**Background**

A maker of stereotaxic frames for brain research needs a hand-driven micromanipulator to sell with its frames. It carries an electrode or probe, aims it, and lowers it to a measured point. The frame's bar and its two posts are delivered with it, to the frame's sizes.

**Goals**

- Fine travel: 80 mm along the probe's track, 80 mm across it and 20 mm along the bar, at 1 mm a turn, read to 10 µm.
- Reversing a control loses no more than 10 µm.
- Aim: any direction in plan, and 45° each way in two upright planes, each angle read separately.
- Coarse setting anywhere along the bar.
- Carry 0.5 kg at the probe, such as an injector, without sinking when released.
- Locked with the fingers (0.3 N m on a lock), hold 50 N along the bar, 2 N m in plan and 3 N m in each tilt.
- Take electrodes of 0.1 to 1.5 mm, and the trade's 8 mm holder rods.

**Constraints**

- The bar is 18.7 mm square, rounded to 22 mm across its corners, and 240 mm long. It stands on a corner, its axis 82 mm above the plate, on two 16 mm posts 100 mm apart. It carries a millimetre scale that must stay readable and unmarked.
- With all angles at zero and without the holder: at most 320 mm above the underside of whatever grips the bar, 190 mm across the bar, and 120 mm along it including the fine travel.
- At most 2.4 kg without bar and posts.
- Laboratory use, with saline splashes and alcohol wiping. The probe must be earthed through the instrument. No power supply.
- 150 a year. This is a premium instrument: accuracy and life come before cost, but cost still counts.
- The maker is a precision machining shop. The volume doesn't pay for moulds or dies, and there is no labour for scraping slides by hand.

## Design

**What the brief comes down to**

Three loads matter. The 0.5 kg payload weighs 4.9 N and hangs up to 115 mm from the column, which is 0.56 N m. With the weight of the arm, and everything leaning 45°, I estimate 1.3 N m on a tilt, or 1.8 N m with the holder drawn right up. The ratings of 3 N m, 2 N m and 50 N cover knocks and hands. The third load is abuse: a knob forced against its stop.

**Decisions**

1. **The order of the axes.** From the bar upward: clamp, short Y slide, swivel, two tilts, Z column, X arm, holder. With the tilts under the column, the Z screw drives the probe along its own tilted track. Tilts at the holder would be lighter to move, but at 45° a 10 mm advance would need 7.1 mm on each of two slides. The price is that the tip swings when an angle changes, so angles are set first. Y lies under the swivel, so it stays parallel to the bar.

2. **Dovetails, not rods.** Two 6 mm steel rods as an arm, tied at their end, would sag 4.9 × 93³ / (12 × 200 000 × 127) = 0.013 mm, more than a division. A brass dovetail body stands 30 mm deep in the direction of the load, with over 14 000 mm⁴, and sags about 0.001 mm. Column and arm are the same piece. Its 120 mm is 80 of travel, 37 of carriage and 3 of nut flange. A bronze gib with two set screws takes up the play, so nothing is scraped.

3. **Screws that hold by themselves.** M6 × 1 gives 1 mm a turn. Its lead angle is 3.4°, below the friction angle of 5.7° even at a friction of 0.10, so nothing sinks. A second nut, pushed away by 30 N, removes backlash. Carriage, arm, holder and payload weigh about 11 N, so they can't overcome the spring. Each dial has 100 lines, on a drum of 24 mm (20 mm on Y).

4. **Plain thrust rings, not balls.** Two greased bronze rings straddle a web of the end plate, preloaded to 33 N by a disc spring. Forcing a knob with 1 N m at its stop gives up to 1.4 kN. On the 13.1 mm² under the screw's collar that is 107 MPa, which flat bronze takes; small balls would dent. Nuts and rings need about 2 × 30 × 0.46 + 33 × 0.15 × 5.7 = 56 N mm to turn, or 3.3 N at the rim of the 34 mm knob.

5. **One kind of lock.** An M5 × 0.5 screw with a 1.5 mm tip pushes a bronze pad or pin that doesn't turn. At a friction of 0.15, 0.3 N m gives 300 / (0.08 + 0.40 + 0.08) = 540 N. A cross hole takes a key for more.

6. **Gripping the bar without marking it.** A screw straight onto the bar would press with 540 / 1.77 = 305 MPa and mark it. Instead a separate jaw rocks on a step, 11 mm below the push pin and 11 mm above the V, so the full 540 N reaches the bar. It floats 0.3 mm each way and seats the bar in the block's V. The block's flanks alone hold 540 × √2 × 0.15 = 115 N. An arched window leaves the scale in view beside a vernier.

7. **Swivel.** A round foot turns on a flanged spigot. Each of two locks pushes a cone-ended pad against the upper flank of a V groove, which pulls the foot down onto its rim. I estimate 2.2 N m finger-tight for one lock, and 1.5 with oil. The two stand 60° apart, so together they push with at least 2 × cos 30° = 1.73 times the force of one, and hold 3.8 N m, or 2.6 with oil.

8. **Two crossed knuckles, not a ball.** A 38 mm ball under 540 N would hold 540 × 0.15 × 2 × 19 = 3.1 N m, but both angles would come free together and neither could be read. Each knuckle has a 14 mm tongue between two cheeks. The pivot pin is screwed into one cheek and draws the tongue onto a bronze friction washer through a disc spring, 1.2 mm thick and pressed 0.25 mm, which gives 1630 N. That drags with 1630 × 0.15 × (9 + 4.5) = 3.3 N m while the lock is open, so the column stays put. The lock, 14 mm below the pin, adds 540 × 0.15 × 28 = 2.3 N m. It pushes between the two places where the tongue bears, so it doesn't cock it. A scale is read through a window in the cheek, and a dowel in an arc stops the tilt at 45°.

9. **Holder.** The attachment lies in a V notch at the end of the arm and grips the 8 mm rod in a slit collar. A stirrup draws the electrode into one of two grooves: 0.1 to 0.5 mm, or 0.5 to 1.5 mm.

10. **Materials and earthing.** The bodies are C360 brass, nickel or chrome plated. Aluminium would be lighter, but the anodising that it needs against saline insulates. Feed screws, pivot pins, rod, scales and all bought screws and springs are stainless; gibs, feed nuts, pads and thrust rings are phosphor bronze. There are no cables inside. The user's earth lead goes under a screw in the back of the arm, and reaches the rod through clamped metal joints without crossing a slide.

**Making 150 a year**

- Bodies, plates, links and feed nuts are milled from bar. Each slide has all its guiding faces cut in one set-up; the cross carriage takes two, one for each channel.
- Screws, knobs, pins and pads are turned. Dials are engraved on the mill.
- Friction washers, spring keepers and thrust rings are cut from bronze sheet; scales are engraved and cut from stainless sheet.
- Channels have lead-in chamfers, and scale holes are 2 mm for M1.6 screws, so that each scale can be set to its vernier.
- Bought: cap, button, countersunk, set and pan screws, dowels, washers and disc springs.

**Assembly and service**

1. Run nuts and springs onto the three screws.
2. Build clamp, Y base and jaw. Fit the Y screw, slide on the table, push in the gib, and close the end.
3. Bond the friction washers to their cheeks, and the spring keepers into the tongues over their disc springs. Fit spigot, swivel foot and middle link. Turn the pivot pin a quarter of a turn past touching and lock it with its set screw.
4. Fit the nuts to the cross carriage, slide in column and arm, then add gibs, end pieces, knobs and scales.
5. Screw the tongue under the column. Screw the posts into the bar and slide the clamp on, then pin the tongue in the middle link. Add the attachment and holder.

Gibs are reset with a key; on X and Z it passes through holes in the vernier. Tilt drag is reset at the pivot pin.

**Check against the brief**

- Travel of 80, 80 and 20 mm, 1 mm a turn, 10 µm divisions: met.
- Lost motion of 10 µm: to be tested.
- Any direction in plan, and 45° each way: met at the joints. All three angles are read over their full range. The scale in plan covers only 60° each way, so the spigot has three index lines, 120° apart and marked with one, two and three strokes. One of them always meets the scale, and adds 0°, 120° or 240° to it. Leaning inward, the holder would meet the base unless the slides are run out first.
- Setting along the bar: met; the clamp slides 202 mm, from end to end.
- 0.5 kg without sinking: met, with 3.3 N m of open drag dry, and 1630 × 0.10 × 13.5 = 2.2 N m with oil, against 1.8 N m at worst. A spring of 1230 N would do dry, but with oil it would drag with only 1.7 N m. The price is that tilting by hand, dry, takes 3.3 N m, and up to 3.3 + 1.8 = 5.1 N m to raise the load. The bar clamp holds only about 4 N m, so the other hand must steady the foot. That stays open: either the clamp must hold more, or the buyer must be asked whether two-handed tilting will do.
- 50 N along the bar: met, 115 N.
- 2 N m in plan: met by estimate, 3.8 N m, and 2.6 at a friction of 0.10. One lock alone would fall to about 1.5 with oil, and need the key. The second stands beside the first, not opposite, where it would hide the scale; it is one more screw to turn.
- 3 N m in the tilts: met at the knuckles, 5.6 N m, and 3.7 at a friction of 0.10. The bar clamp below them must hold the same moment about the bar; I estimate 4 N m there, but its hold with oil has yet to be worked out before release.
- Electrodes and 8 mm rods: met.
- Bar readable and unmarked: the scale is in view; marking is to be tested.
- Height 286 mm, 168 mm across the bar, 105 mm along it with travel: met.
- Mass about 2.1 kg: met.
- Saline and alcohol: to be tested. Screws and disc springs are stainless, because blackened ones must be kept oiled, and alcohol takes the oil off.
- Earthing: the path is there; its resistance is to be tested.
- No moulds, dies or scraping: met. Cost: not costed.
- Accuracy and life: not shown. The lead error of the screws must be measured, and the wear of nuts, gibs and thrust rings found by running them.
- Bar and posts to the frame's sizes: met; 18.7 mm square, 22 mm across the corners and 240 mm long, its axis at 75 + 7 = 82 mm, on 16 mm posts 100 mm apart.
- No power supply: met, every axis is worked by hand.

Three other weak spots remain. In the last 8 mm of X with Z high, the holder must be turned half round in its collar to clear the tilt lock. Nothing limits the key: 1 N m on a tilt lock puts 1.8 kN into a cheek. Its root, at 80 MPa finger-tight, then bears 80 × 1.8 / 0.54 = 267 MPa, which can exceed the yield of C360 bar; a key that slips in time must be added, and isn't in the model yet. And 1 N m on the X knob at its inner stop pries at the end block and loads its two M3 screws to about 380 MPa, so they must be ordered as A2-70, which yields at 450 MPa; the parts list says only stainless.

design.py (build123d, millimetres) builds the pieces and their assembly, and ends with product, the parts list, where each made piece names the folder of its shop programs. Its other words: bodies: what moves as one, the first standing still; joins: how the copies of a body hold; joints: a tree, each at 0 in the pose drawn; after: joints that move first; holds_by: the pair that keeps a setting, or hand, or load; stops: copies that meet at the end of a range; couples: gears, screws, belts and cables; order: each copy with the way it comes from, and how far; show: about six seconds of the product at work; stands: false if it is held, hung or bolted down; mounted: what a wall, door or bench holds; comes_out: pulls right out; part_of: the larger machine; yearly: how many are made in a year; spec: the ratings, loads, sizes and flows of such a product; drives: what moves each axis; tools: tool points with their payload. Part 1 of 3:

FILE: design.py
"""Stereotaxic micromanipulator: three dovetail slides of 1 mm a turn, a swivel and two crossed tilts, on the AP bar of its frame."""

from math import cos, degrees, radians, sin, sqrt, tan
from typing import NamedTuple

from build123d import *


# ---- Fits and screws
PLAY = 0.04  # in running fits, taken off the shaft
LEAD_IN, EDGE, THREAD_EDGE = 0.3, 0.5, 0.7
BEVEL = 0.4  # the bright edges of column, arm, column foot and end block
PITCH = {1.6: 0.35, 2: 0.4, 2.5: 0.45, 3: 0.5, 4: 0.7, 5: 0.5, 6: 1, 8: 1}  # ISO metric coarse; the M5 of the locks and the M8 of the pivot pins are fine
RELIEF = {3: (2.2, 1.1), 4: (3, 1.5), 5: (4.2, 1.1), 6: (4.4, 2), 8: (6.4, 1.5)}  # diameter and width of the relief under a shoulder
REAM_STOCK, REAM_ROOM = 0.2, 0.5
CLEARANCE = {2: 2.2, 2.5: 2.7, 3: 3.2, 4: 4.3}  # ISO 273 fine
CAP_SEAT = {2.5: 4.8, 3: 5.8, 4: 7.4}  # counterbores for ISO 4762
DOWEL_D, DOWEL_L, DOWEL_PROUD = 2, 6, 2  # ISO 2338, shut in at both ends
CAP_D, CAP_L, CAP_GRIP, CAP_THREAD = 2.5, 8, 3.1, 5.8  # screws of the Y base
END_SCREW, END_GRIP, END_DEPTH = 3, 4, 6.5  # at both ends of column and arm; they bear 1 N m on a knob at its stop
STRIP_SCREW, STRIP_SCREW_L, STRIP_THREAD, STRIP_HOLE = 1.6, 3, 3, 2  # the wide holes let each scale be set to its vernier

# ---- Locks: a fine screw with a small tip pushes a pad that doesn't turn, with 540 N for 0.3 N m of the fingers, and twice that with the key
LOCK_D, LOCK_TIP, LOCK_CROWN, TOMMY_D = 5, 1.5, 0.4, 2.5  # the cross hole takes a 2 mm key
THUMB_D, THUMB_H, THUMB_L = 19, 5.5, 11
GUIDE_D, PAD_L, PAD_TIP, PAD_EDGE, PAD_GUIDE = LOCK_D - PITCH[LOCK_D], 4.5, 2, 0.2, 2.8  # a pad slides in the reamed core of the thread

# ---- AP bar of the frame, 18.7 square on a rounded corner, and its two posts; the rest of the frame is left off
BAR_W, BAR_D, BAR_L, BAR_Y, BAR_Z, BAR_EDGE = 18.7, 22, 240, 30, 82, 1
BAR_TICKS, BAR_TICK_EDGE, VEE_DEPTH = 211, 5.4, 0.15
POST_D, POST_PITCH, POST_SEAT, POST_STUD, POST_STUD_L = 16, 100, 7, 6, 9
POST_KEY, POST_SOCKET, POST_PILOT = 8, 5, (8.2, 7)  # a hexagon socket in the foot tightens the post

# ---- Bar clamp, measured from the axis of the bar
CLAMP_Y, CLAMP_L, CLAMP_IN, CLAMP_OUT, CLAMP_LOW, CLAMP_TOP = -2, 38, -8, 18.5, -4.5, 25.5
ROOF_GAP, SEAT_R, MOUTH_EDGE = 0.2, 2, 0.5  # locked, the bar lies on both flanks of the V, and the roof stands clear
ARCH_R, ARCH_Z, ARCH_FLOOR = 13, 4, 8
JAW_FACE, JAW_BACK, JAW_TOP, JAW_NOTCH = -9, -15, 25, -11.5
JAW_SCREW_Y, JAW_SCREW_Z, JAW_SCREW_L, JAW_THREAD = 12, 12.5, 10, 6.3
JAW_PIVOT_D, JAW_PIVOT_L, JAW_PIVOT_BORE, JAW_FLANGE_D, JAW_FLANGE_T = 6.8, 4.8, 4.1, 10, 1.4  # flanged sleeves under the screws of the jaw
JAW_SEAT_D, JAW_FLOAT = 11, 0.3  # the jaw floats each way on its sleeves, so that both its flanks land on the bar
ROCKER_Z, ROCKER_RELIEF, ROCKER_R = 11, 0.3, 0.8  # the jaw rocks on a step under each flange, half way between the pin and the V
PUSH_Z, PUSH_L, PUSH_THREAD = 22, 21.5, 8  # finger-tight, 540 N reach the V, and hold over 100 N along the bar and 4 N m about it

# ---- Slides, measured from the axis of the screw: x across, y toward the carriage, z toward the knob
TRAVEL, Y_TRAVEL, SCREW_D, LEAD = 80, 20, 6, 1
DOVE_ANGLE, DOVE_W, Y_DOVE_W, DOVE_TIP, SHOULDER, DOVE_LAND = 60, 21, 24, 2, -3, 0.2
GROOVE_R = 5
BODY_W, BODY_L, BODY_BACK, RECESS_W, RECESS_DEPTH = 30, 120, -10, 17, 1.5
BACK_HOLES, BACK_PITCH = 5, 24.5
INNER_PAIR, OUTER_PAIR = (6.8, -5.3), (11, -6)  # screws and dowels in the ends of a body
CHANNEL_FLOOR, SCREW_WAY_W, SCREW_WAY_FLOOR, KEY_W, KEY_FLOOR, KEY_R = 2.3, 7.4, 3.8, 9.2, 4.8, 1.6
CARRIAGE_L, SCREW_SPACING, LIP_Y = 37, 11, -0.4
GIB_T, GIB_L, GIB_LOW, GIB_HIGH, GIB_GAP = 1.6, 36.5, -2.8, 2.1, 0.1
GIB_HOOK, GIB_HOOK_L, GIB_NOSE, GIB_NOSE_L = 3.8, 1.5, 0.4, 2.5
GIB_SCREW, GIB_SCREW_L, GIB_PITCH, GIB_SEAT = 2.5, 4, 20, 0.95
Y_GIB = -1  # the gib of the Y slide lies on the inner side, away from the vernier
NUT_R, NUT_L, TAKE_UP_L, NUT_EDGE = 4.7, 10, 6, 0.4
FLANGE_T, EAR_T, EAR_R, EAR_AT = 3, 1.3, 2.2, (6.4, 5.5)
SPRING_D, SPRING_WIRE, SPRING_COILS, SPRING_FREE, SPRING_L = 8.6, 1, 3, 12.5, 8  # presses the nuts apart with 30 N
NUT_SET_L = NUT_L + SPRING_L + TAKE_UP_L
KEY_L = NUT_SET_L + KEY_R
TAIL_D, TAIL_L, BUSH_D, BUSH_L, BUSH_TIGHT, END_FLOAT = 3, 4, 5, 4, 0.03, 0.5

# ---- Head of a slide: collar of the screw, thrust ring, disc spring, web, thrust ring, washer, knob, ring nut
# The thrust rings are plain bronze, greased. 1 N m on a knob at its stop gives 0.9 to 1.4 kN, and 105 MPa on a ring at most.
JOURNAL_D, THRUST_D, THRUST_BORE, THRUST_T, THRUST_SEAT_D = 4, 8, 4.4, 1.5, 9.4
LUG_AT, LUG_W, LUG_NOTCH_W = 5.4, 2.8, 3  # a lug keeps each ring from turning
THREAD_TOP, SCREW_SHOULDER, WASHER_T = 0.8, 3.2, 0.8  # the lead thread runs out below a plain collar
DISC_D, DISC_BORE, DISC_T, DISC_H = 8, 4.2, 0.2, 0.3  # DIN 2093 C8 in stainless, 0.45 high when free: 33 N
WEB_LOW, WEB_T = SCREW_SHOULDER + THRUST_T + DISC_H, 5
WEB_HIGH = WEB_LOW + WEB_T
PLATE_R, PLATE_W, PLATE_T, HEAD_H, KNOB_GAP, KNOB_TOP = 18, 23, 4.5, 11.5, 0.4, 25
KNOB_H = KNOB_TOP - HEAD_H - KNOB_GAP
HUB_RECESS_D, HUB_RECESS = 9.4, WEB_HIGH + THRUST_T + WASHER_T - HEAD_H - KNOB_GAP
KNOB_D, KNOB_T, DRUM_D, KNOB_EDGE = 34, 5, 24, 0.4
Y_KNOB_D, Y_KNOB_T, Y_DRUM_D = 24, 5.5, 20
RING_D, RING_H, RING_SLOT, RING_PIN, RING_PIN_AT = 12, 5.2, 1, 1.5, 4
SET_D, SET_L, SET_Z, FLAT_AT, FLAT_L = 3, 6, 16.3, 1.6, 4
END_THREAD_L, RELIEF_D, RELIEF_W = 5, 3, 1.1
DIVISIONS, DIAL_TICKS, ENGRAVER = 100, (1.5, 2.2, 2.8), 60  # the last is the angle of the engraved lines

# ---- Y slide
TABLE_W, TABLE_L, TABLE_TOP, Y_BASE_LOW, Y_PLATE_T = 37, 60, -8, 8, 6
Y_PLATE_SCREWS, Y_PLATE_SCREW_L, TABLE_END_HOLES = (14, -5.5), 12, (8.3, -0.4)
BASE_SCREWS = [(6.9, 6), (6.9, -12), (-5, -14)]  # in plan on the clamp block
BASE_DOWELS = [(14, 13), (14, -13)]
Y_THREAD_END = CLAMP_Y + CLAMP_L / 2 - NUT_SET_L - Y_TRAVEL / 2 - TABLE_L / 2

# ---- Scales
STRIP_W, STRIP_T, TICK_W, TICK_DEPTH, TICKS = 5, 1, 0.15, 0.3, (1.5, 2.2, 3)
SCALE_L, SCALE_SCREWS, SCALE_TICKS = 104, 98, 93
SHORT_SCREWS, VERNIER_TICKS, VERNIER_STEP = 33, 11, 0.9
Y_SCALE_TICKS, Y_SCALE_Y, Y_SCALE_SHIFT = 29, -3.5, -1
SCALE_Y = SHOULDER - STRIP_W / 2
BAR_VERNIER_L, BAR_VERNIER_W, BAR_VERNIER_T, BAR_VERNIER_SCREWS, BAR_VERNIER_DROP = 23, 8.5, 0.6, 18, 2.3
BAR_VERNIER_GAP, BAR_VERNIER_LAP = 0.1, 0.1  # it lies just over the flat of the bar, and laps the ends of the ticks

# ---- Swivel
FOOT_D, FOOT_FLATS, FLANGE_H = 36, 34, 3
SOLE_D, SOLE_RELIEF = 30, 0.3  # the foot bears on its rim only; finger-tight, one lock holds 2.2 N m and both hold 3.8
SPIGOT_D, SPIGOT_H, SPIGOT_PLAY, PILOT_D, PILOT_L = 18, 17, 0.07, 10, 1.4
SPIGOT_SCREWS, SPIGOT_THREAD, SPIGOT_SINK, SUNK_HEAD_D = (6.8, 11.5), 4.2, 7.2, 6.72  # the ISO 10642 heads lie under the face that the foot turns on
SWIVEL_LOCK_Z, VEE_ROOT, VEE_FLAT, VEE_DROP = 12, 7, 1.6, 0.3  # the groove lies low, so the cone of the pad pulls the foot down
SWIVEL_TIP = VEE_ROOT + VEE_DROP + (PAD_TIP - VEE_FLAT) / 2
SWIVEL_TICK_STEP, SWIVEL_TICK_SPAN = 5, 60
SWIVEL_LOCK_SPREAD = 60  # the second lock stands beside the first, clear of the scale and of the tilt lock
INDEX_LINES, INDEX_STROKE_STEP = 3, 4  # one index line always meets the scale; one, two or three strokes below tell which

# ---- Knuckles, measured from the pivot: x along the pin toward the window, z up
PIVOT_H, PIVOT_SPACING, TILT = 36, 30, 45
TONGUE_R, TONGUE_T, CHEEK_R = 19, 14, 10
# The pin is screwed into the window cheek and draws the tongue onto its friction washer through a disc spring, so the spring doesn't spread the fork.
# The tongue bears on a ring round the pin and on its rim, beyond the pad of the lock: the pad pushes between the two.
RUB_D, RUB_BORE, RUB_T, RUB_TAIL_W, RUB_PLAY = 22, 8.2, 1, 19, 0.2  # the washer is bonded to the window cheek
HUB_RELIEF_D, HUB_RELIEF = 16, 0.3
KEEPER_BORE, KEEPER_T, KEEPER_MOUTH = 16, 2, 9  # a ring, bonded into the tongue, runs clear of the lock cheek and keeps the spring in
DRAG_D, DRAG_BORE, DRAG_T, DRAG_H, DRAG_ROOM = 18, 8.2, 1.2, 1.45, 1.5  # stainless, 1.7 high when free; the pin is screwed in 0.25 past touching: 1630 N
SLOT_W, SLOT_FLOOR, SLOT_EDGE, SLOT_R = TONGUE_T + 2 * RUB_T, -19.5, 0.6, 1  # the fillet at the root of a cheek bears 80 MPa finger-tight
FOOT_SHOULDER, FOOT_BLEND = -15, 4.5
LINK_DEPTH, LINK_STEP, LINK_EDGE = 36, 9.5, 1  # the cheeks keep their full width to below the floor of the slot
NECK_W, NECK_H, FLANK_ANGLE, TONGUE_EDGE = 13, 20.5, 20, 0.5
NECK_SCREW_X, NECK_GRIP, NECK_DOWELS = 1.5, 7, (-3, 4.5)
PIN_D, PIN_HEAD_D, PIN_L = 8, 10, 35
PIN_SHANK_END, PIN_SLOT = 7.5, 1.5  # the thread lies beyond the shank, and a slot in the head turns it
PIN_SET_D, PIN_SET_L, PIN_SET_X, PIN_NECK_D, PIN_NECK_W = 4, 5, -12, 9.2, 4.6  # a set screw in a shallow neck of the head keeps the setting
WINDOW_W, WINDOW_R, WINDOW_TOP, SILL_Z, SILL_FALL = 10, 2, -9.5, -16.5, 1.15
LOCK_ARM, LOCK_HEAD_D, LOCK_HEAD_H, LOCK_L = 14, 17, 5, 10
STOP_D, STOP_L, STOP_ARM, STOP_ANGLE, ARC_W, ARC_DEPTH, ARC_ROOM = 3, 12, 18, 15, 3.4, 2.2, 0.2  # a dowel behind the head of the lock runs in an arc in the rim of the tongue
DIAL_IN, DIAL_OUT, DIAL_T, DIAL_RISE, DIAL_SCREWS, DIAL_STEP = 11.5, 17, 0.8, 16, (14.8, 1.5), 5
DIAL_R, DIAL_SUNK = 1.3, 0.1  # the scale lies below the face of the tongue, clear of the friction washer

# ---- Column foot, end block and holder
COLUMN_Y, STAND_T, STAND_FRONT, STAND_BACK, STAND_WEB, STAND_SLOT = 4, 8, -14, 4, 5.5, TONGUE_T + 0.1
BLOCK_W, BLOCK_T, BLOCK_FACE, NOTCH = 31, 13, 5, 5.6
SHANK_APEX, SHANK_BACK, MOUNT_SCREW_Y = 4.8, -2, -5.5
GRIP_W, GRIP_REACH, GRIP_R, GRIP_CORNER, GRIP_SLIT, GRIP_SCREW = 15, 10, 5.5, 3.2, 0.8, 6.7
MOUNT_D, MOUNT_L, MOUNT_NECK_D, MOUNT_NECK, MOUNT_HEAD_D, MOUNT_HEAD = 4, 14, 7, 2.5, 12, 5.5
ROD_D, ROD_L, ROD_DROP, STUD_D, STUD_L = 8, 200, 145, 4, 6.5
HOLDER_W, HOLDER_H, HOLDER_EDGE, STEM_L, STEM_W, STEM_H = 10, 7, 1.2, 8, 7, 13.5
ELECTRODE_VEES = [(0, 0.08), (1.1, 0.55)]  # place and depth of the grooves for electrodes of 0.1 to 0.5 and of 0.5 to 1.5
STIRRUP_BACK, STIRRUP_FRONT, STIRRUP_W, STIRRUP_H, STIRRUP_SLOT, STIRRUP_R, STIRRUP_EDGE = -7, 8, 12, 10, 9.6, 1.5, 0.8
PINCH_D, PINCH_L, PINCH_TIP_D, PINCH_TIP_L, PINCH_DEPTH = 3, 8, 2.2, 3, 2.5
PINCH_NECK_D, PINCH_NECK, PINCH_HEAD_D, PINCH_HEAD = 5, 2, 8, 5.5

# ---- Levels and pose
Y_SCREW_Z = BAR_Z + CLAMP_TOP + Y_BASE_LOW
TABLE_Z = Y_SCREW_Z - TABLE_TOP
AP_Z = TABLE_Z + FLANGE_H + PIVOT_H
ML_Z = AP_Z + PIVOT_SPACING
COLUMN_Z = ML_Z + NECK_H + STAND_WEB
Z_SET, X_SET = 29, 52  # above the lower stop; out from the inner stop
ARM_Y, ARM_Z = COLUMN_Y + SCREW_SPACING, COLUMN_Z + FLANGE_T + BODY_W / 2 + Z_SET
ARM_END = BODY_W / 2 - CARRIAGE_L - X_SET
ROD_X, ROD_Y = ARM_END - BLOCK_T, ARM_Y - BLOCK_FACE - GRIP_R

LEFT, RIGHT, FRONT, BACK, DOWN, UP = (-1, 0, 0), (1, 0, 0), (0, -1, 0), (0, 1, 0), (0, 0, -1), (0, 0, 1)
STANDING = (Align.CENTER, Align.CENTER, Align.MIN)
HANGING = (Align.CENTER, Align.CENTER, Align.MAX)
CUT = Mode.SUBTRACT


# ======== Holes


class Holes(NamedTuple):
    """Like holes that run from their mouths along one direction. kind: drilled, reamed or tapped; seat: diameter and depth of a counterbore; thread: how deep the mouth is tapped for a lock."""

    kind: str
    d: float
    depth: float
    mouths: list
    along: tuple
    through: bool = False
    seat: tuple = ()
    sink: float = 0
    thread: float = 0

    @property
    def core(self):
        """Diameter of the drill."""
        return round(self.d - PITCH[self.d], 2) if self.kind == "tapped" else round(self.d - REAM_STOCK, 1) if self.kind == "reamed" else self.d

    @property
    def drilled(self):
        """How deep the drill goes at its full diameter."""
        return self.depth + (0 if self.through or self.kind == "drilled" else REAM_ROOM if self.kind == "reamed" else 1.5 * PITCH[self.d])

    @property
    def mouth_d(self):
        return self.sink or (round(self.d + 2 * LEAD_IN, 1) if self.kind == "reamed" else 0)

    def places(self, sunk=0):
        """A place at each mouth, or so far below it, with z pointing out of the hole."""
        return [facing(Vector(at) + Vector(self.along).normalized() * sunk, -Vector(self.along)) for at in self.mouths]


def facing(at, way):
    return Plane(origin=at, z_dir=way).location


def pair(at, z):
    return [(-at[0], at[1], z), (at[0], at[1], z)]


def dowel_holes(mouths, along, tight):
    """An m6 dowel is pressed into the H7 hole of one piece and slips into the other."""
    return Holes("reamed", DOWEL_D, DOWEL_L - DOWEL_PROUD, mouths, along) if tight else Holes("reamed", DOWEL_D + 0.03, DOWEL_PROUD + 0.2, mouths, along)


def cap_holes(mouths, along, thickness, d=CAP_D, grip=CAP_GRIP):
    return Holes("drilled", CLEARANCE[d], thickness, mouths, along, True, (CAP_SEAT[d], thickness - grip))


def lock_hole(mouth, along, wall, thread=None):
    """The thread of a lock, and beyond it the guide of its pad."""
    return Holes("reamed", GUIDE_D, wall, [mouth], along, True, thread=thread or wall - PAD_GUIDE)


def drill(table):
    """Cuts a piece's holes into the part that is being built."""
    for holes in table.values():
        with Locations(*holes.places()):
            Cylinder(holes.d / 2, holes.depth, align=HANGING, mode=CUT)
            if holes.drilled > holes.depth:
                Cylinder(holes.core / 2, holes.drilled, align=HANGING, mode=CUT)
            if holes.seat:
                Cylinder(holes.seat[0] / 2, holes.seat[1], align=HANGING, mode=CUT)
            if holes.thread:
                Cylinder(LOCK_D / 2, holes.thread, align=HANGING, mode=CUT)
            if holes.mouth_d:
                Cone(holes.core / 2, holes.mouth_d / 2, (holes.mouth_d - holes.core) / 2, align=HANGING, mode=CUT)


def female_threads(table):
    tapped = [(h, *((LOCK_D, h.thread) if h.thread else (h.d, h.depth))) for h in table.values() if h.thread or h.kind == "tapped"]
    return [{"male": False, "d": d, "pitch": PITCH[d], "from": at, "to": tuple(Vector(at) + Vector(h.along).normalized() * depth)} for h, d, depth in tapped for at in h.mouths]


def male_thread(d, z0, z1):
    return {"male": True, "d": d, "pitch": PITCH[d], "from": (0, 0, z0), "to": (0, 0, z1)}


def shank_thread(d, length):
    return male_thread(d, -length, -RELIEF[d][1])


# ======== Shapes that several pieces share


def field(x0, x1, y0, y1, radius=0):
    with BuildSketch() as sketch:
        with Locations(((x0 + x1) / 2, (y0 + y1) / 2)):
            Rectangle(abs(x1 - x0), abs(y1 - y0))
        if radius:
            fillet(sketch.vertices(), radius)
    return sketch.sketch


def bevelled_block(x0, x1, y0, y1, thickness):
    """Hangs from z = 0, with all its edges bevelled."""
    with BuildPart() as block:
        with BuildSketch() as outline:
            add(field(x0, x1, y0, y1))
            chamfer(outline.vertices(), BEVEL)
        extrude(amount=-thickness)
        chamfer(block.faces().filter_by(Axis.Z).edges(), BEVEL)
    return block.part


def half_section(*steps):
    """Half the section of a round piece in the XZ plane, from (diameter, z) corners, closed along the axis."""
    with BuildSketch(Plane.XZ) as sketch:
        with BuildLine():
            Polyline((0, steps[0][1]), *[(d / 2, z) for d, z in steps], (0, steps[-1][1]), close=True)
        make_face()
    return sketch.sketch


def land(d, z0, z1, edge0=0, edge1=0):
    """Corners of one diameter from z0 up to z1, with its chamfers."""
    low = [(d - 2 * edge0, z0), (d, z0 + edge0)] if edge0 else [(d, z0)]
    return low + ([(d, z1 - edge1), (d - 2 * edge1, z1)] if edge1 else [(d, z1)])


def shank(d, length, edge=EDGE):
    """A thread below a shoulder at z = 0, with its relief."""
    relief_d, relief = RELIEF[d]
    return [*land(d, -length, -relief, edge), *land(relief_d, -relief, 0)]


def flank(width, y):
    """Half the width of a dovetail at height y."""
    return width / 2 - (DOVE_TIP - y) / tan(radians(DOVE_ANGLE))


def channel_sides(width, y, gib=1):
    """Both flanks of a carriage at height y; gib: the side on which the gib lies."""
    half = flank(width, y) + PLAY
    return tuple(sorted((-gib * half, gib * (half + GIB_T + GIB_GAP))))


def lead_in(room, plane, size):
    """A chamfer round a room that opens on a plane, as the solid that it cuts away."""
    with BuildPart() as mouth:
        with BuildSketch(plane.offset(-size)):
            add(room)
        with BuildSketch(plane):
            add(room)
            offset(amount=size, kind=Kind.INTERSECTION)
        loft(ruled=True)
    return mouth.part


def slide_section(plate_w, back, dove_w):
    """A plate with a dovetail, and the round groove that the screw lies in."""
    with BuildSketch() as section:
        root, tip = flank(dove_w, SHOULDER), dove_w / 2
        Polygon((-root, SHOULDER), (root, SHOULDER), (tip, DOVE_TIP), (-tip, DOVE_TIP), align=None)
        Rectangle(dove_w - 2 * DOVE_LAND, -2 * SHOULDER, mode=Mode.INTERSECT)
        add(field(-plate_w / 2, plate_w / 2, back, SHOULDER))
        Circle(GROOVE_R, mode=CUT)
        add(field(-GROOVE_R, GROOVE_R, 0, DOVE_TIP), mode=CUT)
    return section.sketch


def channel_section(dove_w, gib=1):
    """The room in a carriage: dovetail, gib and screw."""
    (mouth0, mouth1), (floor0, floor1) = channel_sides(dove_w, SHOULDER, gib), channel_sides(dove_w, CHANNEL_FLOOR, gib)
    with BuildSketch() as section:
        Polygon((mouth0, SHOULDER), (mouth1, SHOULDER), (floor1, CHANNEL_FLOOR), (floor0, CHANNEL_FLOOR), align=None)
        add(field(mouth0 - DOVE_LAND, mouth1 + DOVE_LAND, SHOULDER, 0))
        add(field(-SCREW_WAY_W / 2, SCREW_WAY_W / 2, 0, SCREW_WAY_FLOOR))
    return section.sketch


def channel_mouth(dove_w, gib=1):
    """What a slide passes as it enters a carriage: lips, flanks and floor."""
    lip = SHOULDER + PLAY
    (lip0, lip1), (floor0, floor1) = channel_sides(dove_w, lip, gib), channel_sides(dove_w, CHANNEL_FLOOR, gib)
    with BuildSketch() as section:
        Polygon((lip0, lip), (lip1, lip), (floor1, CHANNEL_FLOOR), (floor0, CHANNEL_FLOOR), align=None)
        add(field(-dove_w, dove_w, 2 * SHOULDER, lip))
    return section.sketch


def channel_lead_in(dove_w, length, gib=1):
    """The slide goes in at the end away from the nut."""
    return lead_in(channel_mouth(dove_w, gib).mirror(Plane.YZ), Plane((0, 0, -length), x_dir=LEFT, z_dir=DOWN), EDGE)


def nose_edges(dove_w, z, way):
    """Chamfers the tip of a dovetail at its end z, which faces that way; as the solid that it cuts away."""
    with BuildPart() as nose:
        with BuildSketch(Plane.YZ):
            Polygon((DOVE_TIP - EDGE, z), (DOVE_TIP, z), (DOVE_TIP, z - way * EDGE), align=None)
        extrude(amount=dove_w, both=True)
    return nose.part


def keyway():
    """Keeps both nuts from turning, and leaves the take-up nut a few tenths to follow the wear."""
    return Plane.XZ * field(-KEY_W / 2, KEY_W / 2, -KEY_L, 2 * KEY_R, KEY_R)


def tick_length(k, lengths):
    return lengths[2] if k % 10 == 0 else lengths[1] if k % 5 == 0 else lengths[0]


def rule(count, step, lengths=TICKS):
    """Place and length of each tick of a straight scale, about its middle."""
    return [((k - (count - 1) / 2) * step, tick_length(k, lengths)) for k in range(count)]


def engraved(d, z, ticks, way=1):
    """V lines along a round face from its edge at z, each by angle and length."""
    depth = TICK_W / 2 / tan(radians(ENGRAVER / 2))
    with BuildSketch(Plane.XY.offset(z)) as vee:
        Polygon((d / 2 - depth, 0), (d / 2 + depth, -TICK_W), (d / 2 + depth, TICK_W), align=None)
    return [Solid.extrude(vee.sketch.face(), (0, 0, way * length)).rotate(Axis.Z, a) for a, length in ticks]


INDEX_TICK = [(0, DIAL_TICKS[2])]
DIAL = [(360 * k / DIVISIONS, tick_length(k, DIAL_TICKS)) for k in range(DIVISIONS)]


# ======== The frame's bar and posts

BAR_CORNER = Vector(1, 0, -1).normalized()
POST_MOUTHS = [tuple(BAR_CORNER * BAR_D / 2 + (0, s * POST_PITCH / 2, 0)) for s in (-1, 1)]
BAR_HOLES = {"posts": Holes("tapped", POST_STUD, BAR_D / 2 - POST_SEAT + POST_STUD_L + 2, POST_MOUTHS, tuple(-BAR_CORNER), seat=(POST_D + EDGE, BAR_D / 2 - POST_SEAT))}


def make_ap_bar():
    """Drawn lying on a flat, scale upward."""
    with BuildPart() as bar:
        Box(BAR_W, BAR_L, BAR_W)
        chamfer(bar.faces().filter_by(Axis.Y).edges(), BAR_EDGE)
        Cylinder(BAR_D / 2, BAR_L + 1, rotation=(90, 0, 0), mode=Mode.INTERSECT)
        drill(BAR_HOLES)
        with BuildSketch(Plane.XY.offset(BAR_W / 2)):
            add([field(BAR_TICK_EDGE - length, BAR_TICK_EDGE, y - VEE_DEPTH / 2, y + VEE_DEPTH / 2) for y, length in rule(BAR_TICKS, 1)])
        extrude(amount=-VEE_DEPTH / 2, mode=CUT)
    return bar.part


POST_H = BAR_Z - POST_SEAT
POST_OUTLINE = [*shank(POST_STUD, POST_STUD_L, THREAD_EDGE), *land(POST_D, 0, POST_H, EDGE, EDGE)]
POST_HOLES = {"plate": Holes("tapped", POST_STUD, POST_PILOT[1] + 2 * POST_STUD, [(0, 0, POST_H)], DOWN, seat=POST_PILOT)}


def make_post():
    with BuildPart() as post:
        revolve(half_section(*POST_OUTLINE), Axis.Z)
        drill(POST_HOLES)
        with BuildSketch(Plane.XY.offset(POST_H)):
            RegularPolygon(POST_KEY / 2, 6, major_radius=False)
        extrude(amount=-POST_SOCKET, mode=CUT)
    return post.part


# ======== Bar clamp

VERNIER_SEAT = Plane(Vector(1, 0, 1).normalized() * (BAR_W / 2 + BAR_VERNIER_GAP) + Vector(1, 0, -1).normalized() * (BAR_W / 2 + BAR_VERNIER_DROP), x_dir=BACK, z_dir=(1, 0, 1))
CLAMP_HOLES = {
    "base screws": Holes("tapped", CAP_D, CAP_THREAD, [(x, y, CLAMP_TOP) for x, y in BASE_SCREWS], DOWN),
    "base dowels": dowel_holes([(x, y, CLAMP_TOP) for x, y in BASE_DOWELS], DOWN, True),
    "jaw screws": Holes("tapped", 4, JAW_THREAD, [(CLAMP_IN, y, JAW_SCREW_Z) for y in (-JAW_SCREW_Y, JAW_SCREW_Y)], RIGHT),
    "thumbscrew": lock_hole((CLAMP_OUT, 0, PUSH_Z), LEFT, CLAMP_OUT - CLAMP_IN, PUSH_THREAD),
    "vernier": Holes("tapped", STRIP_SCREW, STRIP_THREAD + 2, [tuple(VERNIER_SEAT.from_local_coords((x, 0))) for x in (-BAR_VERNIER_SCREWS / 2, BAR_VERNIER_SCREWS / 2)], tuple(-VERNIER_SEAT.z_dir), True),
}


def bar_seat():
    return field(-BAR_W, BAR_W / 2, -BAR_W / 2, BAR_W / 2 + ROOF_GAP, SEAT_R).rotate(Axis.Z, 45)


def mouths(room):
    """The lead-ins at both ends of the clamp."""
    mouth = lead_in(room, Plane.XZ.offset(CLAMP_L / 2), MOUTH_EDGE)
    return [mouth, mouth.mirror(Plane.XZ)]


def make_clamp_block():
    """Its V takes the outer corner of the 18.7 mm AP bar and roofs the top one; an arch shows the scale."""
    with BuildPart() as ledge:
        extrude(Plane.XZ * field(ARCH_FLOOR, CLAMP_OUT, CLAMP_LOW, 0), CLAMP_L, both=True)
        split(bisect_by=VERNIER_SEAT, keep=Keep.BOTTOM)
    with BuildPart() as window:
        with BuildSketch(Plane.YZ.offset(ARCH_FLOOR)):
            with Locations((0, ARCH_Z)):
                Circle(ARCH_R)
            add(field(-ARCH_R, ARCH_R, CLAMP_LOW, ARCH_Z))
            add(field(-ARCH_R, ARCH_R, ARCH_Z - ARCH_R, CLAMP_LOW), mode=CUT)
        extrude(amount=CLAMP_OUT)
        add(ledge.part, mode=CUT)
    with BuildPart() as block:
        with BuildSketch(Plane.XZ):
            add(field(CLAMP_IN, CLAMP_OUT, CLAMP_LOW, CLAMP_TOP))
            add(bar_seat(), mode=CUT)
        extrude(amount=CLAMP_L / 2, both=True)
        add([window.part, *mouths(bar_seat())], mode=CUT)
        drill(CLAMP_HOLES)
    return block.part


BAR_POINT = BAR_W / sqrt(2)
JAW_VEE = [*[(x, BAR_POINT + x) for x in (CLAMP_IN, JAW_NOTCH)], *[(x, -BAR_POINT - x) for x in (JAW_NOTCH, CLAMP_IN)]]
ROCKER_X = CLAMP_IN - JAW_PIVOT_L + JAW_FLANGE_T
JAW_HOLES = {"pivots": Holes("drilled", round(JAW_PIVOT_D + 2 * JAW_FLOAT, 1), JAW_FACE - JAW_BACK, [(JAW_BACK, y, JAW_SCREW_Z) for y in (-JAW_SCREW_Y, JAW_SCREW_Y)], RIGHT, True, (JAW_SEAT_D, ROCKER_X - JAW_BACK))}


def jaw_vee():
    with BuildSketch() as vee:
        Polygon(*JAW_VEE, align=None)
    return vee.sketch


def rocker_reliefs():
    """The floor of each counterbore is cut back above the edge that the jaw rocks on."""
    with BuildSketch(Plane.YZ.offset(ROCKER_X)) as reliefs:
        with Locations((-JAW_SCREW_Y, JAW_SCREW_Z), (JAW_SCREW_Y, JAW_SCREW_Z)):
            Circle(JAW_FLANGE_D / 2 + JAW_FLOAT)
        add(field(-CLAMP_L, CLAMP_L, ROCKER_Z, JAW_TOP), mode=Mode.INTERSECT)
        fillet(reliefs.vertices().group_by(Axis.Y)[0], ROCKER_R)
    return reliefs.sketch


def make_clamp_jaw():
    """Floats and rocks under two flat flanges: pushed at the top, it centres its V on the inner corner of the bar and seats the bar in the block."""
    with BuildPart() as jaw:
        with BuildSketch(Plane.XZ):
            add(field(JAW_BACK, JAW_FACE, CLAMP_LOW, JAW_TOP))
            add(jaw_vee(), mode=CUT)
        extrude(amount=CLAMP_L / 2, both=True)
        add(mouths(jaw_vee()), mode=CUT)
        drill(JAW_HOLES)
        extrude(rocker_reliefs(), ROCKER_RELIEF, dir=RIGHT, mode=CUT)
    return jaw.part


JAW_PIVOT_OUTLINE = [*land(JAW_PIVOT_D, 0, JAW_PIVOT_L - JAW_FLANGE_T, LEAD_IN), *land(JAW_FLANGE_D, JAW_PIVOT_L - JAW_FLANGE_T, JAW_PIVOT_L)]
JAW_PIVOT_HOLES = {"screw": Holes("drilled", JAW_PIVOT_BORE, JAW_PIVOT_L, [(0, 0, 0)], UP, True)}


def make_jaw_pivot():
    """Its screw draws it tight on the block, and leaves the jaw free under its flange."""
    with BuildPart() as pivot:
        revolve(half_section(*JAW_PIVOT_OUTLINE), Axis.Z)
        drill(JAW_PIVOT_HOLES)
    return pivot.part


# ======== Locks


def lock_outline(length, head_d, head_h):
    return [(LOCK_TIP, -length), *shank(LOCK_D, length - LOCK_CROWN, LOCK_CROWN), *land(head_d, 0, head_h, KNOB_EDGE, KNOB_EDGE)]


def tommy_hole(head_d, head_h):
    return Holes("drilled", TOMMY_D, head_d, [(head_d / 2, 0, head_h / 2)], LEFT, True)


def lock_screw(length, head_d, head_h):
    with BuildPart() as screw:
        revolve(half_section(*lock_outline(length, head_d, head_h)), Axis.Z)
        drill({"tommy bar": tommy_hole(head_d, head_h)})
    return screw.part


def make_thumbscrew():
    return lock_screw(THUMB_L, THUMB_D, THUMB_H)


def make_tilt_lock():
    return lock_screw(LOCK_L, LOCK_HEAD_D, LOCK_HEAD_H)


PAD_D = GUIDE_D - PLAY
PAD_CONE = (PAD_D - PAD_TIP) / 2
PUSH_OUTLINE = land(PAD_D, 0, PUSH_L, PAD_CONE, PAD_EDGE)
SWIVEL_PAD_OUTLINE = land(PAD_D, 0, PAD_L, PAD_CONE, PAD_EDGE)
TILT_PAD_OUTLINE = land(PAD_D, 0, PAD_L, PAD_EDGE, PAD_EDGE)


def pad(outline):
    """Its working end lies at z = 0."""
    with BuildPart() as pin:
        revolve(half_section(*outline), Axis.Z)
    return pin.part


def make_push_pin():
    return pad(PUSH_OUTLINE)


def make_swivel_pad():
    return pad(SWIVEL_PAD_OUTLINE)


def make_tilt_pad():
    return pad(TILT_PAD_OUTLINE)


# ======== Pieces of all three slides


GIB_SEATS = [(s * GIB_PITCH - CARRIAGE_L) / 2 for s in (-1, 1)]


def gib_place(length, dove_w, gib=1):
    """The hook of a gib on the +x side lies at the nut end, and that of one on the -x side at the other."""
    return (Location() if gib > 0 else Location((0, 0, -length), (0, 180, 0))) * Pos(flank(dove_w, 0), 0, 0)


def carriage_holes(length, dove_w, width, vernier_sides, gib=1):
    """Holes of a dovetail channel that runs from its nut end at z = 0 down to -length."""
    seats = [(gib * width / 2, LIP_Y, (gib_place(length, dove_w, gib) * Pos(0, 0, z)).position.Z) for z in GIB_SEATS]
    table = {
        "nut screws": Holes("tapped", 2, 4.6, pair(EAR_AT, 0), DOWN),
        "gib screws": Holes("tapped", GIB_SCREW, width / 2 - channel_sides(dove_w, LIP_Y + GIB_SCREW / 2)[1] + GIB_T, seats, (-gib, 0, 0), True),
    }
    for k in vernier_sides:
        side = (-1, 1)[k]
        spots = [(side * width / 2, LIP_Y, (s * SHORT_SCREWS - length) / 2) for s in (-1, 1)]
        table[f"vernier {k + 1}"] = Holes("tapped", STRIP_SCREW, width / 2 - abs(channel_sides(dove_w, LIP_Y, gib)[k]) + 0.6, spots, (-side, 0, 0), True)
    return table


def gib_face(y):
    """The sliding face of a gib at height y."""
    return flank(0, y) - flank(0, 0) + PLAY


GIB_BACK = gib_face(GIB_HIGH) + GIB_T
GIB_HOLES = {"seats": Holes("drilled", GIB_SCREW + 0.1, GIB_BACK - GIB_SEAT, [(GIB_BACK, LIP_Y, z) for z in GIB_SEATS], LEFT)}


def make_gib():
    """Goes in after the slide, nose first, until its hook meets the carriage; its set screws then find two spot faces."""
    with BuildPart() as gib:
        for z, thinner in ((GIB_HOOK_L, 0), (GIB_NOSE_L - GIB_L, 0), (-GIB_L, GIB_NOSE)):
            with BuildSketch(Plane.XY.offset(z)):
                Polygon(*[(gib_face(y) + t, y) for y, t in ((GIB_LOW, thinner), (GIB_LOW, GIB_T), (GIB_HOOK, GIB_T), (GIB_HOOK, thinner))], align=None)
        loft(ruled=True)
        extrude(field(-GIB_L, GIB_L, GIB_HIGH, 2 * GIB_HOOK), GIB_L, dir=DOWN, mode=CUT)
        drill(GIB_HOLES)
    return gib.part


def nut_key():
    """The three faces of a nut that lie in the keyway."""
    return field(PLAY - KEY_W / 2, KEY_W / 2 - PLAY, -KEY_W, KEY_FLOOR - 0.1)


def nut_section():
    with BuildSketch() as section:
        Circle(NUT_R)
        add(field(-NUT_R, NUT_R, 0, KEY_FLOOR))
        add(nut_key(), mode=Mode.INTERSECT)
    return section.sketch


def nut_barrel(length):
    with BuildPart() as barrel:
        extrude(nut_key(), -length)
        chamfer(barrel.edges().group_by(Axis.Z)[0], NUT_EDGE)
        extrude(nut_section(), -length, mode=Mode.INTERSECT)
    return barrel.part


LEAD_NUT_HOLES = {
    "thread": Holes("tapped", SCREW_D, NUT_L + FLANGE_T, [(0, 0, -NUT_L)], UP, True),
    "ears": Holes("drilled", CLEARANCE[2], EAR_T, pair(EAR_AT, EAR_T), DOWN, True),
}
TAKE_UP_HOLES = {"thread": Holes("tapped", SCREW_D, TAKE_UP_L, [(0, 0, 0)], DOWN, True)}


def make_lead_nut():
    """Its flange stands higher than the screw heads, and is the stop against the end plate."""
    with BuildPart() as nut:
        add(nut_barrel(NUT_L))
        with BuildSketch():
            add(nut_section())
            with Locations((0, EAR_AT[1])):
                SlotCenterToCenter(2 * EAR_AT[0], 2 * EAR_R - 0.4)
        extrude(amount=FLANGE_T)
        with BuildSketch(Plane.XY.offset(EAR_T)):
            add(field(EAR_AT[0] - EAR_R, 2 * EAR_AT[0], EAR_AT[1] - EAR_R - 1, 2 * EAR_AT[1], EAR_R))
            mirror(about=Plane.YZ)
        extrude(amount=FLANGE_T, mode=CUT)
        drill(LEAD_NUT_HOLES)
    return nut.part


def make_take_up_nut():
    with BuildPart() as nut:
        add(nut_barrel(TAKE_UP_L))
        drill(TAKE_UP_HOLES)
    return nut.part


def make_nut_spring():
    return make_ring(SPRING_D - 2 * SPRING_WIRE, SPRING_D, SPRING_L)


SCREW_TOP = KNOB_TOP - 0.4
END_THREAD = SCREW_TOP - END_THREAD_L
JOURNAL = [*land(JOURNAL_D - PLAY, SCREW_SHOULDER, END_THREAD - RELIEF_W), *land(RELIEF_D, END_THREAD - RELIEF_W, END_THREAD), *land(JOURNAL_D, END_THREAD, SCREW_TOP, 0, EDGE)]
THREAD_END = END_FLOAT - BODY_L
LEAD_SCREW_OUTLINE = [*land(TAIL_D - PLAY, THREAD_END - TAIL_L, THREAD_END, LEAD_IN), *land(SCREW_D, THREAD_END, SCREW_SHOULDER, THREAD_EDGE), *JOURNAL]
Y_SCREW_OUTLINE = [*land(SCREW_D, Y_THREAD_END, SCREW_SHOULDER, THREAD_EDGE), *JOURNAL]
Y_SCREW_HOLES = {"stop screw": Holes("tapped", 3, 6.5, [(0, 0, Y_THREAD_END)], UP)}


def feed_screw(outline, holes):
    """M6 x 1, with a collar for the inner thrust ring and a flat on its journal for the set screw of the knob."""
    with BuildPart() as screw:
        revolve(half_section(*outline), Axis.Z)
        with Locations((FLAT_AT, 0, SET_Z)):
            Box(JOURNAL_D, JOURNAL_D, FLAT_L, align=(Align.MIN, Align.CENTER, Align.CENTER), mode=CUT)
        drill(holes)
    return screw.part


def make_lead_screw():
    return feed_screw(LEAD_SCREW_OUTLINE, {})


def make_y_screw():
    return feed_screw(Y_SCREW_OUTLINE, Y_SCREW_HOLES)


HEAD_HOLES = {
    "journal": Holes("reamed", JOURNAL_D, WEB_T, [(0, 0, WEB_HIGH)], DOWN, True),
}
BEARING_SEATS = {
    "inner": Holes("drilled", THRUST_SEAT_D, WEB_LOW, [(0, 0, 0)], UP, sink=THRUST_SEAT_D + 2 * LEAD_IN),
    "outer": Holes("drilled", THRUST_SEAT_D, HEAD_H - WEB_HIGH, [(0, 0, HEAD_H)], DOWN, sink=THRUST_SEAT_D + 2 * LEAD_IN),
}


def lug(width):
    """Reaches from the axis toward the back of the slide."""
    with BuildSketch() as sketch:
        with Locations((0, -LUG_AT / 2)):
            SlotCenterToCenter(LUG_AT, width, rotation=90)
    return sketch.sketch


def lug_notches():
    """One in the wall of each bearing seat, as the solids that they cut away."""
    with BuildPart() as notches:
        for seat in BEARING_SEATS.values():
            extrude(Pos(seat.mouths[0]) * lug(LUG_NOTCH_W), seat.depth, dir=seat.along)
    return notches.part


def make_thrust_ring():
    """The collar of the screw runs on the inner one, and the washer under the knob on the outer one."""
    with BuildPart() as ring:
        with BuildSketch():
            Circle(THRUST_D / 2)
            add(lug(LUG_W))
            Circle(THRUST_BORE / 2, mode=CUT)
        extrude(amount=THRUST_T)
    return ring.part


def knob_outline(d, t, drum_d):
    return [*land(drum_d, 0, KNOB_H - t), *land(d, KNOB_H - t, KNOB_H, KNOB_EDGE, KNOB_EDGE)]


def knob_holes(drum_d):
    return {
        "journal": Holes("reamed", JOURNAL_D, KNOB_H - RING_H - HUB_RECESS, [(0, 0, HUB_RECESS)], UP, True),
        "set screw": Holes("tapped", SET_D, drum_d / 2 - 1, [(drum_d / 2, 0, SET_Z - HEAD_H - KNOB_GAP)], LEFT, True),
    }


RING_RECESS_D = RING_D + 0.3


def dial_knob(d, t, drum_d):
    """A disc on a drum with 100 divisions of 10 microns."""
    with BuildPart() as knob:
        revolve(half_section(*knob_outline(d, t, drum_d)), Axis.Z)
        Cylinder(HUB_RECESS_D / 2, HUB_RECESS, align=STANDING, mode=CUT)
        with Locations((0, 0, KNOB_H)):
            Cylinder(RING_RECESS_D / 2, RING_H, align=HANGING, mode=CUT)
        drill(knob_holes(drum_d))
        add(engraved(drum_d, 0, DIAL), mode=CUT)
    return knob.part


def make_knob():
    return dial_knob(KNOB_D, KNOB_T, DRUM_D)


def make_y_knob():
    return dial_knob(Y_KNOB_D, Y_KNOB_T, Y_DRUM_D)


RING_OUTLINE = land(RING_D, 0, RING_H, LEAD_IN, LEAD_IN)
RING_HOLES = {
    "thread": Holes("tapped", JOURNAL_D, RING_H, [(0, 0, RING_H)], DOWN, True),
    "pin spanner": Holes("drilled", RING_PIN, 2, pair((RING_PIN_AT, 0), RING_H), DOWN),
}


def make_ring_nut():
    """Sets the preload of the thrust rings, and locks against the knob once the set screw is tight."""
    with BuildPart() as nut:
        revolve(half_section(*RING_OUTLINE), Axis.Z)
        with Locations((0, 0, RING_H)):
            Box(RING_SLOT, RING_D + 1, RING_SLOT, align=HANGING, mode=CUT)
        drill(RING_HOLES)
    return nut.part


BUSH_OUTLINE = land(BUSH_D + BUSH_TIGHT, -BUSH_L, 0, LEAD_IN)
BUSH_HOLES = {"bore": Holes("reamed", TAIL_D + BUSH_TIGHT, BUSH_L, [(0, 0, 0)], DOWN, True)}  # closes to size as it is pressed in


def make_bush():
    with BuildPart() as bush:
        revolve(half_section(*BUSH_OUTLINE), Axis.Z)
        drill(BUSH_HOLES)
    return bush.part


# ======== Y slide

Y_BASE_HOLES = {
    **carriage_holes(CLAMP_L, Y_DOVE_W, TABLE_W, [1], Y_GIB),
    "screws": cap_holes([(x, CHANNEL_FLOOR, y - CLAMP_L / 2) for x, y in BASE_SCREWS], BACK, Y_BASE_LOW - CHANNEL_FLOOR),
    "dowels": dowel_holes([(x, Y_BASE_LOW, y - CLAMP_L / 2) for x, y in BASE_DOWELS], FRONT, False),
}


def make_y_base():
    with BuildPart() as base:
        with BuildSketch():
            add(field(-TABLE_W / 2, TABLE_W / 2, SHOULDER + PLAY, Y_BASE_LOW))
            add(channel_section(Y_DOVE_W, Y_GIB), mode=CUT)
        extrude(amount=-CLAMP_L)
        add(channel_lead_in(Y_DOVE_W, CLAMP_L, Y_GIB), mode=CUT)
        extrude(keyway(), KEY_FLOOR, dir=BACK, mode=CUT)
        drill(Y_BASE_HOLES)
    return base.part


Y_SCALE_Z = Y_SCALE_Y - TABLE_L / 2
TABLE_HOLES = {
    "pilot": Holes("drilled", PILOT_D, PILOT_L + LEAD_IN, [(0, TABLE_TOP, -TABLE_L / 2)], BACK, sink=PILOT_D + 2 * LEAD_IN),
    "spigot screws": Holes("tapped", 3, SPIGOT_THREAD, [at for s in (-1, 1) for at in pair((SPIGOT_SCREWS[0], TABLE_TOP), -TABLE_L / 2 + s * SPIGOT_SCREWS[1])], BACK),
    "plate screws": Holes("tapped", CAP_D, Y_PLATE_SCREW_L - Y_PLATE_T + 0.8, pair(Y_PLATE_SCREWS, 0), DOWN),
    "plate dowels": dowel_holes(pair(TABLE_END_HOLES, 0), DOWN, True),
    "spare": Holes("tapped", CAP_D, CAP_THREAD, pair(TABLE_END_HOLES, -TABLE_L), UP, sink=3),
    "scale": Holes("tapped", STRIP_SCREW, STRIP_THREAD, [(TABLE_W / 2, SCALE_Y, Y_SCALE_Z + s * SHORT_SCREWS / 2) for s in (-1, 1)], LEFT),
}


def make_y_table():
    with BuildPart() as table:
        extrude(slide_section(TABLE_W, TABLE_TOP, Y_DOVE_W), TABLE_L, dir=DOWN)
        add(nose_edges(Y_DOVE_W, 0, 1), mode=CUT)
        drill(TABLE_HOLES)
    return table.part


Y_PLATE_HOLES = {
    **BEARING_SEATS,
    **HEAD_HOLES,
    "screws": Holes("drilled", CLEARANCE[CAP_D], Y_PLATE_T, pair(Y_PLATE_SCREWS, Y_PLATE_T), DOWN, True),
    "dowels": dowel_holes(pair(TABLE_END_HOLES, 0), UP, False),
}
Y_PLATE_BLEND = 3


def make_y_end_plate():
    with BuildPart() as plate:
        with BuildSketch() as outline:
            Circle(Y_DRUM_D / 2)
            add(field(-TABLE_W / 2, TABLE_W / 2, TABLE_TOP, DOVE_TIP))
            add(field(-TABLE_W, TABLE_W, -TABLE_W, TABLE_TOP), mode=CUT)
            fillet(outline.vertices().filter_by(lambda v: abs(v.Y - DOVE_TIP) < PLAY and abs(v.X) < Y_DRUM_D / 2), Y_PLATE_BLEND)
        extrude(amount=Y_PLATE_T)
        with Locations((0, 0, Y_PLATE_T)):
            Cylinder(Y_DRUM_D / 2, HEAD_H - Y_PLATE_T, align=STANDING)
        drill(Y_PLATE_HOLES)
        add(lug_notches(), mode=CUT)
        add(engraved(Y_DRUM_D, HEAD_H, INDEX_TICK, -1), mode=CUT)
    return plate.part


# ======== Swivel and knuckles

def vee_groove(d, z, root, flat):
    """Corners of a 90 degree groove at z in a diameter d; root is a radius."""
    reach = flat / 2 + d / 2 - root
    return [(d, z - reach), *land(2 * root, z - flat / 2, z + flat / 2), (d, z + reach)]

SPIGOT_VEE = vee_groove(SPIGOT_D - SPIGOT_PLAY, SWIVEL_LOCK_Z - VEE_DROP, VEE_ROOT, VEE_FLAT)
SPIGOT_OUTLINE = [
    *land(PILOT_D - SPIGOT_PLAY, -PILOT_L, 0, LEAD_IN),
    *land(FOOT_D, 0, FLANGE_H),
    (SPIGOT_D - SPIGOT_PLAY, FLANGE_H),
    *SPIGOT_VEE,
    *land(SPIGOT_D - SPIGOT_PLAY, 0, SPIGOT_H, 0, EDGE)[1:],
]
SPIGOT_HOLES = {"screws": Holes("drilled", CLEARANCE[3], FLANGE_H, [at for s in (-1, 1) for at in pair((SPIGOT_SCREWS[0], s * SPIGOT_SCREWS[1]), FLANGE_H)], DOWN, True, sink=SPIGOT_SINK)}
SPIGOT_INDEX = [(90 + 360 / INDEX_LINES * k, FLANGE_H / 2) for k in range(INDEX_LINES)]
SPIGOT_STROKES = [(angle + (j - k / 2) * INDEX_STROKE_STEP, FLANGE_H / 4) for k, (angle, _) in enumerate(SPIGOT_INDEX) for j in range(k + 1)]


def make_swivel_spigot():
    with BuildPart() as spigot:
        revolve(half_section(*SPIGOT_OUTLINE), Axis.Z)
        drill(SPIGOT_HOLES)
        add(engraved(FOOT_D, FLANGE_H, SPIGOT_INDEX, -1), mode=CUT)
        add(engraved(FOOT_D, 0, SPIGOT_STROKES), mode=CUT)
    return spigot.part


def sill(x):
    """Height of the sloping sill of a window."""
    return SILL_Z - (x - SLOT_W / 2) * SILL_FALL


def reading_window():
    """Opens the scale of the tongue to view; an index line runs down its sill."""
    with BuildPart() as window:
        for x in (SLOT_W / 2 - 0.5, TONGUE_R + 0.5):
            with BuildSketch(Plane.YZ.offset(x)):
                add(field(-WINDOW_W / 2, WINDOW_W / 2, sill(x), WINDOW_TOP, WINDOW_R))
        loft(ruled=True)
        with BuildSketch(Plane((SLOT_W / 2, 0, SILL_Z), x_dir=BACK, z_dir=(1, 0, -SILL_FALL))):
            Rectangle(VEE_DEPTH * sqrt(2), VEE_DEPTH * sqrt(2), rotation=45)
        extrude(amount=LOCK_ARM / 2)
    return window.part


def fork_slot():
    """The room between two cheeks, with a fillet at their roots and a lead-in at their tops."""
    with BuildPart() as slot:
        with BuildSketch(Plane.XZ) as section:
            add(field(-SLOT_W / 2, SLOT_W / 2, SLOT_FLOOR, CHEEK_R))
            fillet(section.vertices().group_by(Axis.Y)[0], SLOT_R)
            with Locations((0, CHEEK_R - SLOT_EDGE)):
                Polygon((-SLOT_W / 2, 0), (SLOT_W / 2, 0), (SLOT_W / 2 + 1, 1), (-SLOT_W / 2 - 1, 1), align=None)
        extrude(amount=FOOT_D, both=True)
    return slot.part


STOP_AT = (STOP_ARM * sin(radians(STOP_ANGLE)), -STOP_ARM * cos(radians(STOP_ANGLE)))


def fork_holes(across):
    """In a fork so wide, all from the side of the lock: the pin, the lock below it and the stop; and the set screw of the pin."""
    cheek = (across - SLOT_W) / 2
    return {
        "pin": Holes("tapped", PIN_D, cheek, [(SLOT_W / 2, 0, 0)], RIGHT, True),
        "pin head": Holes("reamed", PIN_HEAD_D, cheek, [(-across / 2, 0, 0)], RIGHT, True),
        "lock": lock_hole((-across / 2, 0, -LOCK_ARM), RIGHT, cheek),
        "stop": Holes("reamed", STOP_D, cheek, [(-across / 2, *STOP_AT)], RIGHT, True),
        "pin set screw": Holes("tapped", PIN_SET_D, CHEEK_R - PIN_HEAD_D / 2 + 0.5, [(PIN_SET_X, CHEEK_R, 0)], FRONT, True),
    }


def turned_with(place, table, prefix):
    """A table of holes, carried to another place in the piece."""
    plane = Plane(place)
    way = lambda v: tuple(round(c, 6) for c in plane.from_local_coords(v) - plane.origin)
    return {f"{prefix} {name}": h._replace(mouths=[tuple(plane.from_local_coords(at)) for at in h.mouths], along=way(h.along)) for name, h in table.items()}


KEEPER_SEAT = KEEPER_T + RUB_PLAY - SLOT_W / 2
DRAG_FLOOR, DIAL_SEAT = KEEPER_SEAT + DRAG_ROOM, TONGUE_T / 2 - DIAL_SUNK - DIAL_T
TONGUE_POCKETS = {
    "hub relief": Holes("drilled", HUB_RELIEF_D, HUB_RELIEF, [(TONGUE_T / 2, 0, 0)], LEFT),
    "spring keeper": Holes("drilled", RUB_D + RUB_PLAY, TONGUE_T / 2 + KEEPER_SEAT, [(-TONGUE_T / 2, 0, 0)], RIGHT),
    "disc spring": Holes("drilled", DRAG_D + RUB_PLAY, DRAG_ROOM, [(KEEPER_SEAT, 0, 0)], RIGHT),
}
TONGUE_HOLES = {
    **TONGUE_POCKETS,
    "pivot": Holes("reamed", PIN_D, TONGUE_T / 2 - HUB_RELIEF - DRAG_FLOOR, [(DRAG_FLOOR, 0, 0)], RIGHT, True),
    "scale": Holes("tapped", STRIP_SCREW, STRIP_THREAD, [(DIAL_SEAT, s * DIAL_SCREWS[0], DIAL_SCREWS[1]) for s in (-1, 1)], LEFT),
}
DIAL_GAP = [(0, 0), (TONGUE_R, TONGUE_R * tan(radians(DIAL_RISE))), (0, 3 * TONGUE_R), (-TONGUE_R, TONGUE_R * tan(radians(DIAL_RISE)))]
ARC_ANGLE = TILT - degrees((ARC_W - STOP_D) / 2 / STOP_ARM)


def stop_arc():
    """Its ends meet the stop pin; it is open at the rim, so the tongue is lowered over the pin."""
    with BuildSketch(Plane.YZ.offset(-TONGUE_T / 2)) as arc:
        with BuildLine() as path:
            CenterArc((0, 0), STOP_ARM, 270 + STOP_ANGLE - ARC_ANGLE, 2 * ARC_ANGLE)
        SlotArc(path.edge(), ARC_W)
    return arc.sketch


def dial_outline():
    """The scale of a tongue, between its hub and its rim."""
    with BuildSketch() as outline:
        Circle(DIAL_OUT)
        Circle(DIAL_IN, mode=CUT)
        Polygon(*DIAL_GAP, align=None, mode=CUT)
        fillet(outline.vertices().group_by(Axis.Y)[-1] + outline.vertices().group_by(Axis.Y)[-2], DIAL_R)
    return outline.sketch


def dial_recess():
    with BuildSketch(Plane.YZ.offset(DIAL_SEAT)) as recess:
        add(dial_outline())
        offset(amount=RUB_PLAY)
    return recess.sketch


SOCKET_DEPTH = SPIGOT_H - FLANGE_H + 0.5
FOOT_LOCK_Z = SWIVEL_LOCK_Z - FLANGE_H - PIVOT_H
SECOND_LOCK = Location((0, 0, 0), (0, 0, SWIVEL_LOCK_SPREAD))
FOOT_LOCK = {"thumbscrew": lock_hole((0, -FOOT_D / 2, FOOT_LOCK_Z), BACK, (FOOT_D - SPIGOT_D) / 2 + 0.3)}
FOOT_HOLES = {**fork_holes(FOOT_FLATS), **FOOT_LOCK, **turned_with(SECOND_LOCK, FOOT_LOCK, "second")}
SWIVEL_DIAL = [(90 + a, DIAL_TICKS[2 if a % 30 == 0 else 1 if a % 10 == 0 else 0]) for a in range(-SWIVEL_TICK_SPAN, SWIVEL_TICK_SPAN + 1, SWIVEL_TICK_STEP)]


def make_swivel_foot():
    with BuildPart() as foot:
        with BuildSketch(Plane.XY.offset(-PIVOT_H)):
            Circle(FOOT_D / 2)
            Rectangle(FOOT_FLATS, FOOT_D + 1, mode=Mode.INTERSECT)
        extrude(amount=PIVOT_H + CHEEK_R + 1)
        with BuildSketch(Plane.YZ) as side:
            Circle(CHEEK_R)
            add(field(-CHEEK_R, CHEEK_R, FOOT_SHOULDER, 0))
            add(field(-FOOT_D, FOOT_D, -PIVOT_H, FOOT_SHOULDER))
            fillet(side.vertices().filter_by(lambda v: abs(v.Y - FOOT_SHOULDER) < PLAY and abs(v.X) < FOOT_D / 2), FOOT_BLEND)
        extrude(amount=FOOT_D, both=True, mode=Mode.INTERSECT)
        add(fork_slot(), mode=CUT)
        with Locations((0, 0, -PIVOT_H)):
            Cylinder(SOLE_D / 2, SOLE_RELIEF, align=STANDING, mode=CUT)
        with Locations(facing((0, 0, SOLE_RELIEF - PIVOT_H), DOWN)):
            CounterSinkHole(SPIGOT_D / 2, SPIGOT_D / 2 + EDGE, SOCKET_DEPTH - SOLE_RELIEF, 90)
        add(reading_window(), mode=CUT)
        drill(FOOT_HOLES)
        add(engraved(FOOT_D, -PIVOT_H, SWIVEL_DIAL), mode=CUT)
    return foot.part


UPPER = Location((0, 0, PIVOT_SPACING), (0, 0, -90))
LINK_HOLES = {**TONGUE_HOLES, **turned_with(UPPER, fork_holes(LINK_DEPTH), "upper")}
LINK_FLOOR, LINK_GAP_W = PIVOT_SPACING + SLOT_FLOOR, SLOT_W - 2 * SLOT_R
